**Hand-over note: long-nose pliers for a wiring and model-making supplier**

The customer sells bench tools to electronics repairers, jewellers and model makers. Their buyers place and bend wire and small leads deep inside housings, and ordinary pliers stop short. They want extra-long, slim long-nose pliers for one hand. I watched people use theirs for hours at a time, and the hand opens and closes constantly.

What they need:

- Volume: 30,000 a year. Target cost: €6 complete, ex works.
- Reach work 65 mm behind a panel, through a window 8 mm wide and 15 mm high. The jaws must open fully inside that window.
- Take parts up to 8 mm thick between the tips, and also hold a 0.3 mm wire at the very tip.
- Hold and fold flat leads 5 mm wide without twisting them. Soft copper must not be marked by a pattern.
- The tips must line up sideways within 0.5 mm.
- A 50 N squeeze at the widest part of the handles gives at least 45 N at the tips.
- A firm squeeze is 100 N. Now and then someone gives 200 N, and the tool must still close true afterwards.
- The tool opens by itself when the hand relaxes. Closing it empty takes no more than 2 N.
- Small hands use it: no more than 80 mm across the open handles. No hard edges in the palm.
- It goes into a tool roll with 220 mm pockets, and weighs no more than 100 g.
- Damp hands and flux residue on an indoor bench must not rust it.

It does not have to cut, lock or insulate. Processes and suppliers are open.

## Design

**What the window and the hand ask for**

1. **Working loads.** The design squeeze is 100 N, with 200 N as the rare overload. I place the hand 83.2 mm behind the pivot and the tips 80.5 mm ahead of it. The tip force is then 83.2/80.5 = 1.03 times the squeeze: 52 N from 50 N, and 207 N from 200 N. The pivot carries the sum, 407 N at worst.

2. **Handle length.** The 220 mm pocket would allow handles 139 mm long, with the hand at about 105 mm. That loads the thin jaws 26% more for the same squeeze, and the brief doesn't ask for the extra force. The handles therefore end 111 mm behind the pivot with the tool shut.

**Jaws that open inside 15 mm**

3. **Flat blades.** Round, conical jaws would enter the window more easily, but a 5 mm lead would rock on them. The jaws are 6.35 mm wide to the end. With 0.3 mm edge radii, 5.75 mm of flat remains. The faces are smooth, to spare soft copper.

4. **Taper.** Each jaw grows from 0.9 mm high at the tip to about 6.1 mm at the joint, with a slightly crowned back. Ahead of the joint, the worst bending is about 13.5 mm from the tip, where the jaw is 1.9 mm high: 6 × 207 × 13.5 / (6.35 × 1.9²) = 730 MPa at 200 N. This calls for hardened alloy steel: 42CrMo4 at 49 HRC, which yields at about 1,370 MPa.

5. **Tips first.** Each gripping face falls back 0.6 mm toward the root, so the tips meet first and can hold fine wire. The wedge between the jaws, 1.2 mm at the root, narrows as they flex.

**One lever, used twice**

6. **Half-lap joint.** A box joint, with one lever passing through the other, guides better. It needs two different forgings, one of them closed over its partner, and three layers in 6.35 mm leave about 2.1 mm each. In a half-lap, two like levers nest, one turned over. One die and one set of fixtures serve 60,000 levers a year, which is a large help toward €6.

7. **Joint size.** The boss is 11 mm across, between shoulders of 6 and 6.1 mm radius. The lap face is stepped 0.5 mm either side of mid-thickness, so the roots of jaw and shank are 3.7 mm thick. Both are 6.1 mm high. Taken as 3.7 mm thick right across, the jaw's root sees 207 × 75 / (3.7 × 6.1²/6) = about 680 MPa at 200 N, before the local rise at the corners. At 5.4 mm high it would see about 860 MPa, and a spot at the foot of the lap step 1,400 to 1,600 MPa, which is over yield. The shank tapers back to 5.6 mm ahead of the spring.

**An opening stop hidden in the lap**

8. **Why a stop.** Without one, the return spring would push the levers apart until it went slack and fell out. The steps of the two laps meet at 7.5 degrees between the levers. They bear on lands 4 to 5.5 mm from the pivot and 1 mm high. Inside the lands the flanks fall away, because contact near the hole would turn a small milling error into a large error at the tips. The other flanks stay clear of each other when the jaws are shut.

9. **Opening.** Bare, the tips open 2 × 80.5 × sin 3.75° = 10.5 mm. Plating on the lands brings that to about 10.2 mm.

**A return the fingers never touch**

10. **Position.** A coil 40 mm behind the pivot would need 40 × 0.131 = 5.2 mm of stroke and would sit among the fingers. Leaf springs need fixings of their own. I put a small coil 16 to 17 mm behind the pivot, where the stroke is only about 2.2 mm.

11. **Size.** The coil is 3 mm outside, of 0.4 mm stainless wire, with 1.18 N/mm. Plain spring steel would push about a seventh harder, but blackening hardly protects it from damp and flux. Free length is 13.5 mm and fitted length 11 mm, so it starts at 2.5 × 1.18 = 2.95 N and reaches 5.5 N shut. At the hand that is 0.6 to 1.1 N. Each end stands in a 3.2 mm pocket about 2 mm deep, held by preload alone. The pockets lean toward the pivot, so the coil bows toward the handles.

**A pivot with no head standing proud**

12. **Rivet.** The shank is 3.4 mm, and 407 N over 9.1 mm² is 45 MPa, so strength doesn't decide its size. Its 3.6 mm seat is pressed into the front lever's 3.5 mm hole. The rear lever turns with 0.1 mm of play on the shank and 0.02 mm under the tail. The lever can tilt over the rim of the lap, 5.5 mm from the axis, which lets the tips move 0.02/5.5 × 80.5 = 0.3 mm to either side.

13. **Rivet material.** The tail is formed after plating, so it can't rely on a coating. Stainless 430 resists rust there and is soft enough to form cold.

**Handles for long hours**

14. **Core and cover.** The steel core is mostly 5.2 × 5.4 mm, rounded so that it doesn't cut its cover, and bowed on a 60 mm radius. It is most loaded about 8 mm from its start, 46 mm ahead of the hand: 200 × 46 = 9,200 N mm at 200 N, on a modulus of about 15 mm³, gives about 610 MPa. A soft PVC grip with a 1.4 mm wall covers it. Dipping is the rival process; moulding gives an even wall and a clean rim, and leaves a parting line.

**Making the pieces**

- **Lever:** drop forged with the lap sunk in, which gives rounded handles directly; plate would leave square edges to dress. Neck and handle have 5 degrees of draft from mid-thickness. Lap, stop lands and hole are milled and drilled in one set-up. Open inside corners take a 1.75 mm cutter radius. Then harden, grind, tumble and plate in satin chrome.
- **Rivet:** cold headed from wire, with grinding stock on the head.
- **Grip:** moulded over the primed handle.
- **Bought:** the spring, a straight stainless stock coil with closed ends.

**Assembly, spring last**

1. Press the rivet into a hardened lever, grind head and flat together, and plate them as one. Plate the other lever.
2. Mould a grip on each handle.
3. Oil the laps, lay the rear lever over the rivet, and spin the tail flush to a depth stop. Work the joint free.
4. Squeeze the spring toward its 5.6 mm solid length, pass it through the roughly 6.4 mm between the shanks, and let it into its pockets.
5. Check opening, return and tip alignment on every tool.

**Check against the brief**

| Target | Verdict |
|---|---|
| Reach 65 mm | Met: 74.5 mm from tip to shoulder |
| Window 8 × 15 mm | Met: 6.35 mm wide, 14.1 mm over the fully open jaws |
| 8 mm parts | Met: about 10.2 mm plated; estimated 9.35 mm at the worst tolerance |
| 0.3 mm wire at the tip | Met in a light squeeze: the tips meet first; the hold in a firm squeeze isn't shown |
| 5 mm flat leads, no marks | Met: 5.75 mm flat, smooth |
| Tips in line within 0.5 mm | To be tested: play gives 0.3 mm to either side, and grinding errors add to it |
| 45 N from 50 N | Met: about 50 N after the spring's share |
| 100 N and 200 N squeeze | To be tested: at 200 N the worst spot is estimated at up to 1,250 MPa, under the yield of 1,370 MPa |
| Opens itself, 2 N to close | To be tested: the spring takes 1.1 N at most, and friction in the oiled joint adds to it; near full opening only 0.6 N is left to overcome that friction, and if the joint sticks there, the spring's preload must rise |
| Constant opening and closing | Not shown: the spring's fatigue life and the wear of lap and rivet must be worked out, then proved by a cycling test |
| 80 mm across handles | Met: 71 mm |
| No hard edges in the palm | Met: rounded core under 1.4 mm of PVC |
| 220 mm pocket | Met: 192 mm shut |
| 100 g | Met: 82 g |
| No rust | To be tested: plating, stainless rivet and spring, oiled joint |
| €6 | Not costed; served by the single lever pattern, the stock spring and the half-lap, but open until suppliers have quoted for 30,000 a year |

**Trade-offs and open points**

- At 200 N, I estimate a spot at the foot of the lap step at 1,100 to 1,250 MPa, taking it to fall in step with the 680 MPa around it. That is as little as 9% under yield, so before release the overload test must show that the tips still close true; if they don't, the roots of jaw and shank must be made higher still.
- The spring pocket weakens the shank. I estimate about 750 MPa there at 200 N and 380 MPa at 100 N, so repeated overloads could tire it. A fatigue sum that counts the notch at the pocket's mouth is due before release; if it fails, the shank must be made higher there.
- In a firm squeeze the thin jaws bed on each other behind the tips, so fine wire is best held lightly. How much grip a 0.3 mm wire then keeps is still to be calculated; if it is too little, the faces must fall back more than 0.6 mm.
- The opening depends strongly on the stop lands, which are held within 0.02 mm.
- The spun tail shows on the rear face, and within its tolerances it may stand slightly proud.

design.py (build123d, millimetres) builds the pieces and their assembly, and ends with product, the parts list, where each made piece names the folder of its shop programs. Its other words: bodies: what moves as one, the first standing still; joins: how the copies of a body hold; joints: a tree, each at 0 in the pose drawn; stops: copies that meet at the end of a range; springs: their two ends; order: each copy with the way it comes from, and how far; show: about six seconds of the product at work; stands: false if it is held, hung or bolted down; set: formed after fitting; yearly: how many are made in a year; spec: the ratings, loads, sizes and flows of such a product; tolerances: datums, sizes and fits that matter, by piece.

FILE: design.py
"""Extra-long flat needle-nose pliers: two like forged levers in a half-lap, a flush rivet, a return spring and two vinyl grips."""
from math import acos, atan2, degrees, radians, tan

from build123d import *


# A lever is drawn shut: pivot at the origin, jaw toward -x, handle toward +x, boss in the upper half.
thick = 6.35
half_open = 3.75
reach, tip = 80.5, 0.9
jaw_back = (-40, -4.15)  # the back of the jaw is slightly crowned
jaw_corner = Vector(-1.6, -7)
root_gap = 0.6  # the tips meet first; the gripping faces are smooth
edge_r = 0.3
corner_r = 1.75  # inside corners take the cutter's radius

# Half-lap
boss_r, jaw_shoulder_r, shank_shoulder_r = 5.5, 6, 6.1
notch = Vector(1.6, 5.6)
root_r = 0.4  # at the foot of each shoulder
# The lap face is stepped in quarters, raised at the roots of jaw and shank and sunk between them.
# The spring holds the steps of the two laps against each other: they are the opening stop
lap_step, step_gap, step_r = 0.5, 0.5, 0.75
stop_r, stop_relief = 4, 0.2  # the stop flanks bear on a land at the rim, and fall away from there toward the hole

# Shank
shank_angle, shank_offset, shank_w = 6, 0.4, 5.6
shank_from, shank_to = 3.1, 24.8
root_w, taper_to = 6.3, 12  # the shank is higher at its root, where the lap halves it

# Neck and handle. Sections are rounder on the outside.
draft = 5  # of the forging
neck_rows = [(26.2, 5.7, 3, 5.2, 0.4, 2.2), (28, 6, -1, 5.3, 0.8, 2.7), (30, 6.7, -6, 5.4, 1.6, 2.7)]  # x, y, slant, width, inner and outer radius
handle_angle, handle_straight, bow_r, bow_angle = 26.5, 29.5, 60, 51
# Steel core at even steps along the handle: width, thickness, inner and outer radius
core_rows = [(5, 5.7, 2, 2.4), *[(5.2, 5.4, 2.2, 2.4)] * 6, (5, 5.2, 2.1, 2.3), (4.3, 4.8, 1.8, 1.9), (3.4, 4.2, 1.4, 1.4)]
grip_wall, rim_r = 1.4, 0.9

# Countersunk rivet. It is pressed into the front lever and then ground and plated with it, so that head and boss are one surface.
# The rear lever turns on its shank and under its spun tail, on a film of oil.
bore, sink, interference, shank_play, tail_play, seat_lead = 3.5, 0.75, 0.1, 0.1, 0.02, 0.4

# Return spring, a straight stock coil. Its preload alone keeps it in its pockets, which lean toward the pivot and so bow it toward the handles.
spring_x, spring_d, wire_d, spring_bow_r, spring_lean = 17.3, 3, 0.4, 6, 19
spring_free, spring_fitted, spring_coils, closed_pitch = 13.5, 11, 11, 0.42  # 2.95 N at the stop, 5.5 N shut
pocket_d, mouth_d, drill_point, in_point = 3.2, 3.8, 118, 0.15  # the end turn seats in the drill's point


def polar(r, angle):
    return Vector(r, 0).rotate(Axis.Z, angle)


def tangent_angle(point, r, side):
    """Where a line from the point touches the circle of radius r about the pivot."""
    return degrees(atan2(point.Y, point.X) + side * acos(r / point.length))


def on_shank(along, outward):
    return Vector(along, shank_offset + outward).rotate(Axis.Z, shank_angle)


def across(point, heading=0):
    """An upright plane, square to a bar that runs at this heading."""
    return Plane(point, x_dir=polar(1, heading + 90), z_dir=polar(1, heading))


shank_corner = on_shank(shank_from, root_w)
taper_end = on_shank(taper_to, shank_w)
shank_end = across(on_shank(shank_to, shank_w / 2), shank_angle)
shank_root = on_shank((boss_r**2 - shank_offset**2) ** 0.5, 0)
jaw_root = Vector(-(boss_r**2 - root_gap**2) ** 0.5, -root_gap)
boss_foot = polar(boss_r, tangent_angle(jaw_corner, boss_r, 1))
boss_crown = polar(boss_r, tangent_angle(notch, boss_r, 1))
inside_corners = [jaw_root, shank_root, notch, taper_end]
stop_angle = 270 - half_open
stop_heel = polar(stop_r, stop_angle)
step_corner = polar(-step_gap, stop_angle) - Vector(stop_relief, 0)
bow_end = Vector(spring_x - spring_bow_r, 0) + polar(spring_bow_r, spring_lean)
spring_seat = bow_end + polar(spring_fitted / 2 - spring_bow_r * radians(spring_lean), 90 + spring_lean)
pocket_floor = Plane(spring_seat.rotate(Axis.Z, -half_open), z_dir=polar(1, 90 + spring_lean - half_open)).offset(-in_point)
shank_inside = Plane(shank_root, z_dir=polar(1, shank_angle + 90))
pocket_mouth = Plane(Axis(pocket_floor.origin, pocket_floor.z_dir).intersect(shank_inside), z_dir=-pocket_floor.z_dir)
pocket_depth = (pocket_floor.origin - pocket_mouth.origin).length
mid_z = thick / 2 + grip_wall  # height of the lap, with the tool level


def rounded(face, r, corners):
    return face.fillet_2d(r, [face.vertices().sort_by_distance(p)[0] for p in corners])


def section(plane, width, height, r_in, r_out, lean=draft):
    """A bar's section, drafted both ways from the parting plane, with rounded corners."""
    top = width / 2 - height / 2 * tan(radians(lean))
    outer, inner = [(top, -height / 2), (top, height / 2)], [(-top, height / 2), (-top, -height / 2)]
    bar = Face(Wire.make_polygon([outer[0], (width / 2, 0), outer[1], inner[0], (-width / 2, 0), inner[1]]))
    return plane * rounded(rounded(bar, r_in, inner), r_out, outer)


def round_end(face):
    """Closes a bar: half of its last section, turned about the upright."""
    centre, heading = face.center(), face.normal_at()
    half = face.split(Plane(centre, z_dir=heading.cross(Vector(0, 0, 1))))
    return Solid.revolve(half, 180, Axis(centre, (0, 0, 1)))


def head_outline():
    """Jaw, boss and shank, seen along the pivot."""
    with BuildSketch() as head:
        with BuildLine():
            Polyline(jaw_root, (-reach, 0), (-reach, -tip))
            ThreePointArc((-reach, -tip), jaw_back, jaw_corner)
            Line(jaw_corner, boss_foot)
            RadiusArc(boss_foot, shank_root, -boss_r)
            Polyline(shank_root, on_shank(shank_to, 0), on_shank(shank_to, shank_w), taper_end, shank_corner, notch, boss_crown)
            RadiusArc(boss_crown, jaw_root, -boss_r)
        make_face()
    return head.face()


def lap_outline():
    """Room for the other lever's boss. Each shoulder is an arc about the pivot that flares out to the lever's edge."""
    jaw_flare = polar(jaw_shoulder_r, tangent_angle(jaw_corner, jaw_shoulder_r, -1))
    shank_flare = polar(shank_shoulder_r, tangent_angle(shank_corner, shank_shoulder_r, -1))
    with BuildSketch() as lap:
        with BuildLine():
            jaw_wall = RadiusArc(polar(jaw_shoulder_r, 170), jaw_flare, -jaw_shoulder_r)
            shank_wall = RadiusArc(polar(shank_shoulder_r, -10), shank_flare, -shank_shoulder_r)
            Polyline(jaw_flare, jaw_corner * 2 - jaw_flare, polar(2 * boss_r, -45), shank_wall @ 0)
            Polyline(shank_flare, shank_corner * 2 - shank_flare, polar(2 * boss_r, 135), jaw_wall @ 0)
        make_face()
    return lap.face()


def neck_sections():
    return [section(across((x, y), slant), width, thick, r_in, r_out) for x, y, slant, width, r_in, r_out in neck_rows]


def handle_line():
    with BuildLine() as centre:
        straight = PolarLine(neck_rows[-1][:2], handle_straight, handle_angle)
        JernArc(straight @ 1, straight % 1, bow_r, -bow_angle)
    return centre.wire()


def handle(wall=0, lean=draft):
    """The bowed steel core, or with a wall the outside of its grip."""
    x, y, slant, width, r_in, r_out = neck_rows[-1]
    path, steps = handle_line(), [(k + 1) / len(core_rows) for k in range(len(core_rows))]
    planes = [across((x, y), slant), *(across(path @ s, degrees(atan2((path % s).Y, (path % s).X))) for s in steps)]
    rows = [(width, thick, r_in, r_out), *core_rows]
    faces = [section(p, w + 2 * wall, h + 2 * wall, a + wall, b + wall, lean) for p, (w, h, a, b) in zip(planes, rows)]
    with BuildPart() as bar:
        loft(faces)
        add(round_end(faces[-1]))
    return bar.part


def lap_room():
    """What the lap takes from the lever's lower half. A radius runs round the foot of both shoulders."""
    with BuildPart() as room:
        with BuildSketch(Plane.XY.offset(-lap_step)):
            Circle(2 * boss_r)
            add(head_outline() - lap_outline(), mode=Mode.SUBTRACT)
        extrude(amount=-thick)
        fillet(room.edges().group_by(Axis.Z)[-1], root_r)
    return room.part


def sunk_quarter():
    """Room for a raised quarter of the other lap. The square flank is the stop; the rounded one stays clear when the jaws are shut."""
    side = 1.5 * boss_r
    with BuildPart() as room:
        with BuildSketch(Plane.XY.offset(lap_step)):
            Polygon(step_corner, stop_heel, polar(side, stop_angle), (side, -side), (side, step_corner.Y), align=None)
        extrude(amount=-thick)
        fillet(room.edges().group_by(Axis.Z)[-1].sort_by(Axis.Y)[-1], step_r)
    return room.part


def make_lever():
    """Head with its stepped lap and eased edges; neck, handle core, pivot hole and spring pocket."""
    with BuildPart() as lever:
        extrude(Pos(Z=-thick / 2) * rounded(head_outline(), corner_r, inside_corners), thick)
        add(lap_room(), mode=Mode.SUBTRACT)
        with PolarLocations(0, 2):
            add(sunk_quarter(), mode=Mode.SUBTRACT)
        flats = lever.edges().filter_by(Plane.XY).filter_by(lambda e: abs(e.center().Z) > thick / 2 - 0.01)
        fillet([e for e in flats if e.center().X < shank_end.origin.X - 1], edge_r)
        loft([section(shank_end, shank_w, thick, edge_r, edge_r, 0), *neck_sections()])
        add(handle())
        with Locations((0, 0, thick / 2)):
            CounterSinkHole(bore / 2, bore / 2 + sink, counter_sink_angle=90)
        with Locations(pocket_mouth):
            CounterSinkHole(pocket_d / 2, mouth_d / 2, pocket_depth, counter_sink_angle=90)
        with Locations(pocket_floor):
            Cone(pocket_d / 2, 0, pocket_d / 2 / tan(radians(drill_point / 2)), align=(Align.CENTER, Align.CENTER, Align.MIN), mode=Mode.SUBTRACT)
    return lever.part


def grip_outside():
    with BuildPart() as skin:
        add(handle(grip_wall, lean=0))
        fillet(skin.faces().sort_by(Axis.X)[0].edges(), rim_r)
    return skin.part


def make_grip():
    with BuildPart() as grip:
        add(grip_outside())
        add(handle(), mode=Mode.SUBTRACT)
    return grip.part


def rivet_profile(tail, stock=0):
    """Half section: the given tail, the shank that runs up to the rear lap's top, the tight seat, and the head that fills its countersink."""
    shank_r, seat_r, head_r, face = (bore - shank_play) / 2, (bore + interference) / 2, bore / 2 + sink, thick / 2
    return [*tail, (shank_r, lap_step), (seat_r, lap_step + seat_lead), (seat_r, face - (head_r - seat_r)), (head_r + stock, face + stock), (0, face + stock)]


def make_rivet(tail=None, stock=0):
    """As set: the tail lies flush in the rear lever's countersink."""
    shank_r, tail_r, face = (bore - shank_play) / 2, bore / 2 + sink - tail_play, -thick / 2
    spun = [(0, face), (tail_r, face), (shank_r, face + tail_r - shank_r)]
    with BuildPart() as rivet:
        with BuildSketch(Plane.XZ):
            Polygon(*rivet_profile(tail or spun, stock), align=None)
        revolve(axis=Axis.Z)
    return rivet.part


def make_spring():
    """As fitted, about its bowed axis, with a closed turn at each end."""
    with BuildLine() as bow:
        leg = Line(spring_seat, bow_end)
        ThreePointArc(bow_end, (spring_x, 0), (bow_end.X, -bow_end.Y))
        mirror(leg, Plane.XZ)
    axis, points = bow.wire(), []
    pitch = (spring_fitted - wire_d - 2 * closed_pitch) / spring_coils
    for angle in range(0, 360 * (spring_coils + 2) + 1, 30):
        turns = angle / 360
        active = min(max(turns - 1, 0), spring_coils)
        s = (wire_d / 2 + closed_pitch * (turns - active) + pitch * active) / spring_fitted
        points.append(axis @ s + Vector(0, 0, (spring_d - wire_d) / 2).rotate(Axis((0, 0, 0), axis % s), angle))
    with BuildPart() as spring:
        with BuildLine():
            coil = Spline(points)
        with BuildSketch(Plane(coil @ 0, z_dir=coil % 0)):
            Circle(wire_d / 2)
        sweep(is_frenet=True)
    return spring.part


if __name__ == "__main__":
    front = Location((0, 0, mid_z), (0, 0, half_open))
    rear = Location((0, 0, mid_z), (180, 0, half_open))
    lever, grip = make_lever(), make_grip()
    assembly = Compound(children=[
        rear * lever,  # Lever-1
        front * lever,  # Lever-2
        rear * grip,  # Grip-1
        front * grip,  # Grip-2
        front * make_rivet(),  # Rivet-1
        Location((0, 0, mid_z)) * make_spring(),  # Spring-1
    ])

shut = 2 * half_open
product = {
    "name": "Long flat needle-nose pliers",
    "yearly": 30000,
    "pieces": {
        "Lever": {"folder": "lever", "material": "alloy steel 42CrMo4", "finish": "satin chrome"},
        "Grip": {"folder": "grip", "material": "PVC", "finish": "#a3141f plastic"},
        # The tail is spun after plating, so the rivet is stainless and can't rust there
        "Rivet": {"folder": "rivet", "material": "stainless steel 430", "finish": "satin chrome", "set": True},
        "Spring": {"bought": f"compression spring {wire_d} x {spring_d} x {spring_free} free, {spring_coils} active coils, closed ends, 1.18 N/mm",
                   "material": "stainless steel 302", "finish": "stainless steel"},
    },
    "bodies": {"rear": ["Lever-1", "Grip-1"], "front": ["Lever-2", "Grip-2", "Rivet-1"]},
    "joins": [["Grip-1", "Lever-1", "overmould"], ["Grip-2", "Lever-2", "overmould"], ["Rivet-1", "Lever-2", "press"]],
    "joints": [{"name": "squeeze", "type": "hinge", "on": "rear", "moves": "front", "at": [0, 0, mid_z], "axis": [0, 0, -1], "range": [0, shut]}],
    "stops": [{"joint": "squeeze", "at": 0, "between": ["Lever-1", "Lever-2"]},  # the steps of the laps
              {"joint": "squeeze", "at": shut, "between": ["Lever-1", "Lever-2"]}],  # tip on tip
    "springs": [{"copy": "Spring-1", "from": ["rear", [spring_seat.X, -spring_seat.Y, mid_z]], "to": ["front", [spring_seat.X, spring_seat.Y, mid_z]]}],
    "order": [
        {"put": ["Lever-2"]},
        {"put": ["Rivet-1"], "from": [0, 0, 1], "travel": 12},
        {"put": ["Grip-2"], "from": [1, 0, 0], "travel": 90},  # both grips are formed on their handles, not slid on
        {"group": "rear half", "steps": [{"put": ["Lever-1"]}, {"put": ["Grip-1"], "from": [1, 0, 0], "travel": 90}]},
        {"put": ["@rear half"], "from": [0, 0, -1], "travel": 12},  # the laps are oiled, the tail is spun, and the joint is worked free
        {"put": ["Spring-1"], "from": [0, 0, 1], "travel": 8},  # squeezed short, it passes between the shanks and springs into its pockets
    ],
    "show": [{"move": {"squeeze": shut}, "seconds": 1.5}, {"move": {"squeeze": 0}, "seconds": 1},
             {"move": {"squeeze": shut}, "seconds": 2}, {"move": {"squeeze": 0}, "seconds": 1.5}],
    "tolerances": {"Lever": {  # the stop lands, from lap face, hole and gripping face
        "datums": [list(polar(stop_r, 45) - Vector(0, 0, lap_step)), [bore / 2, 0, thick / 4], list((jaw_root + Vector(-reach, 0)) / 2)],
        "features": [{"at": list(polar((stop_r + boss_r) / 2, stop_angle + turn)), "place": 0.02} for turn in (0, 180)]}},
    "stands": False,  # held in the hand
    "spec": {"size": [190.5, 71, None], "grams": 82, "loads": [{"joint": "squeeze", "newtons": 200}]},  # a rare hard squeeze; usual work takes 50 N
}
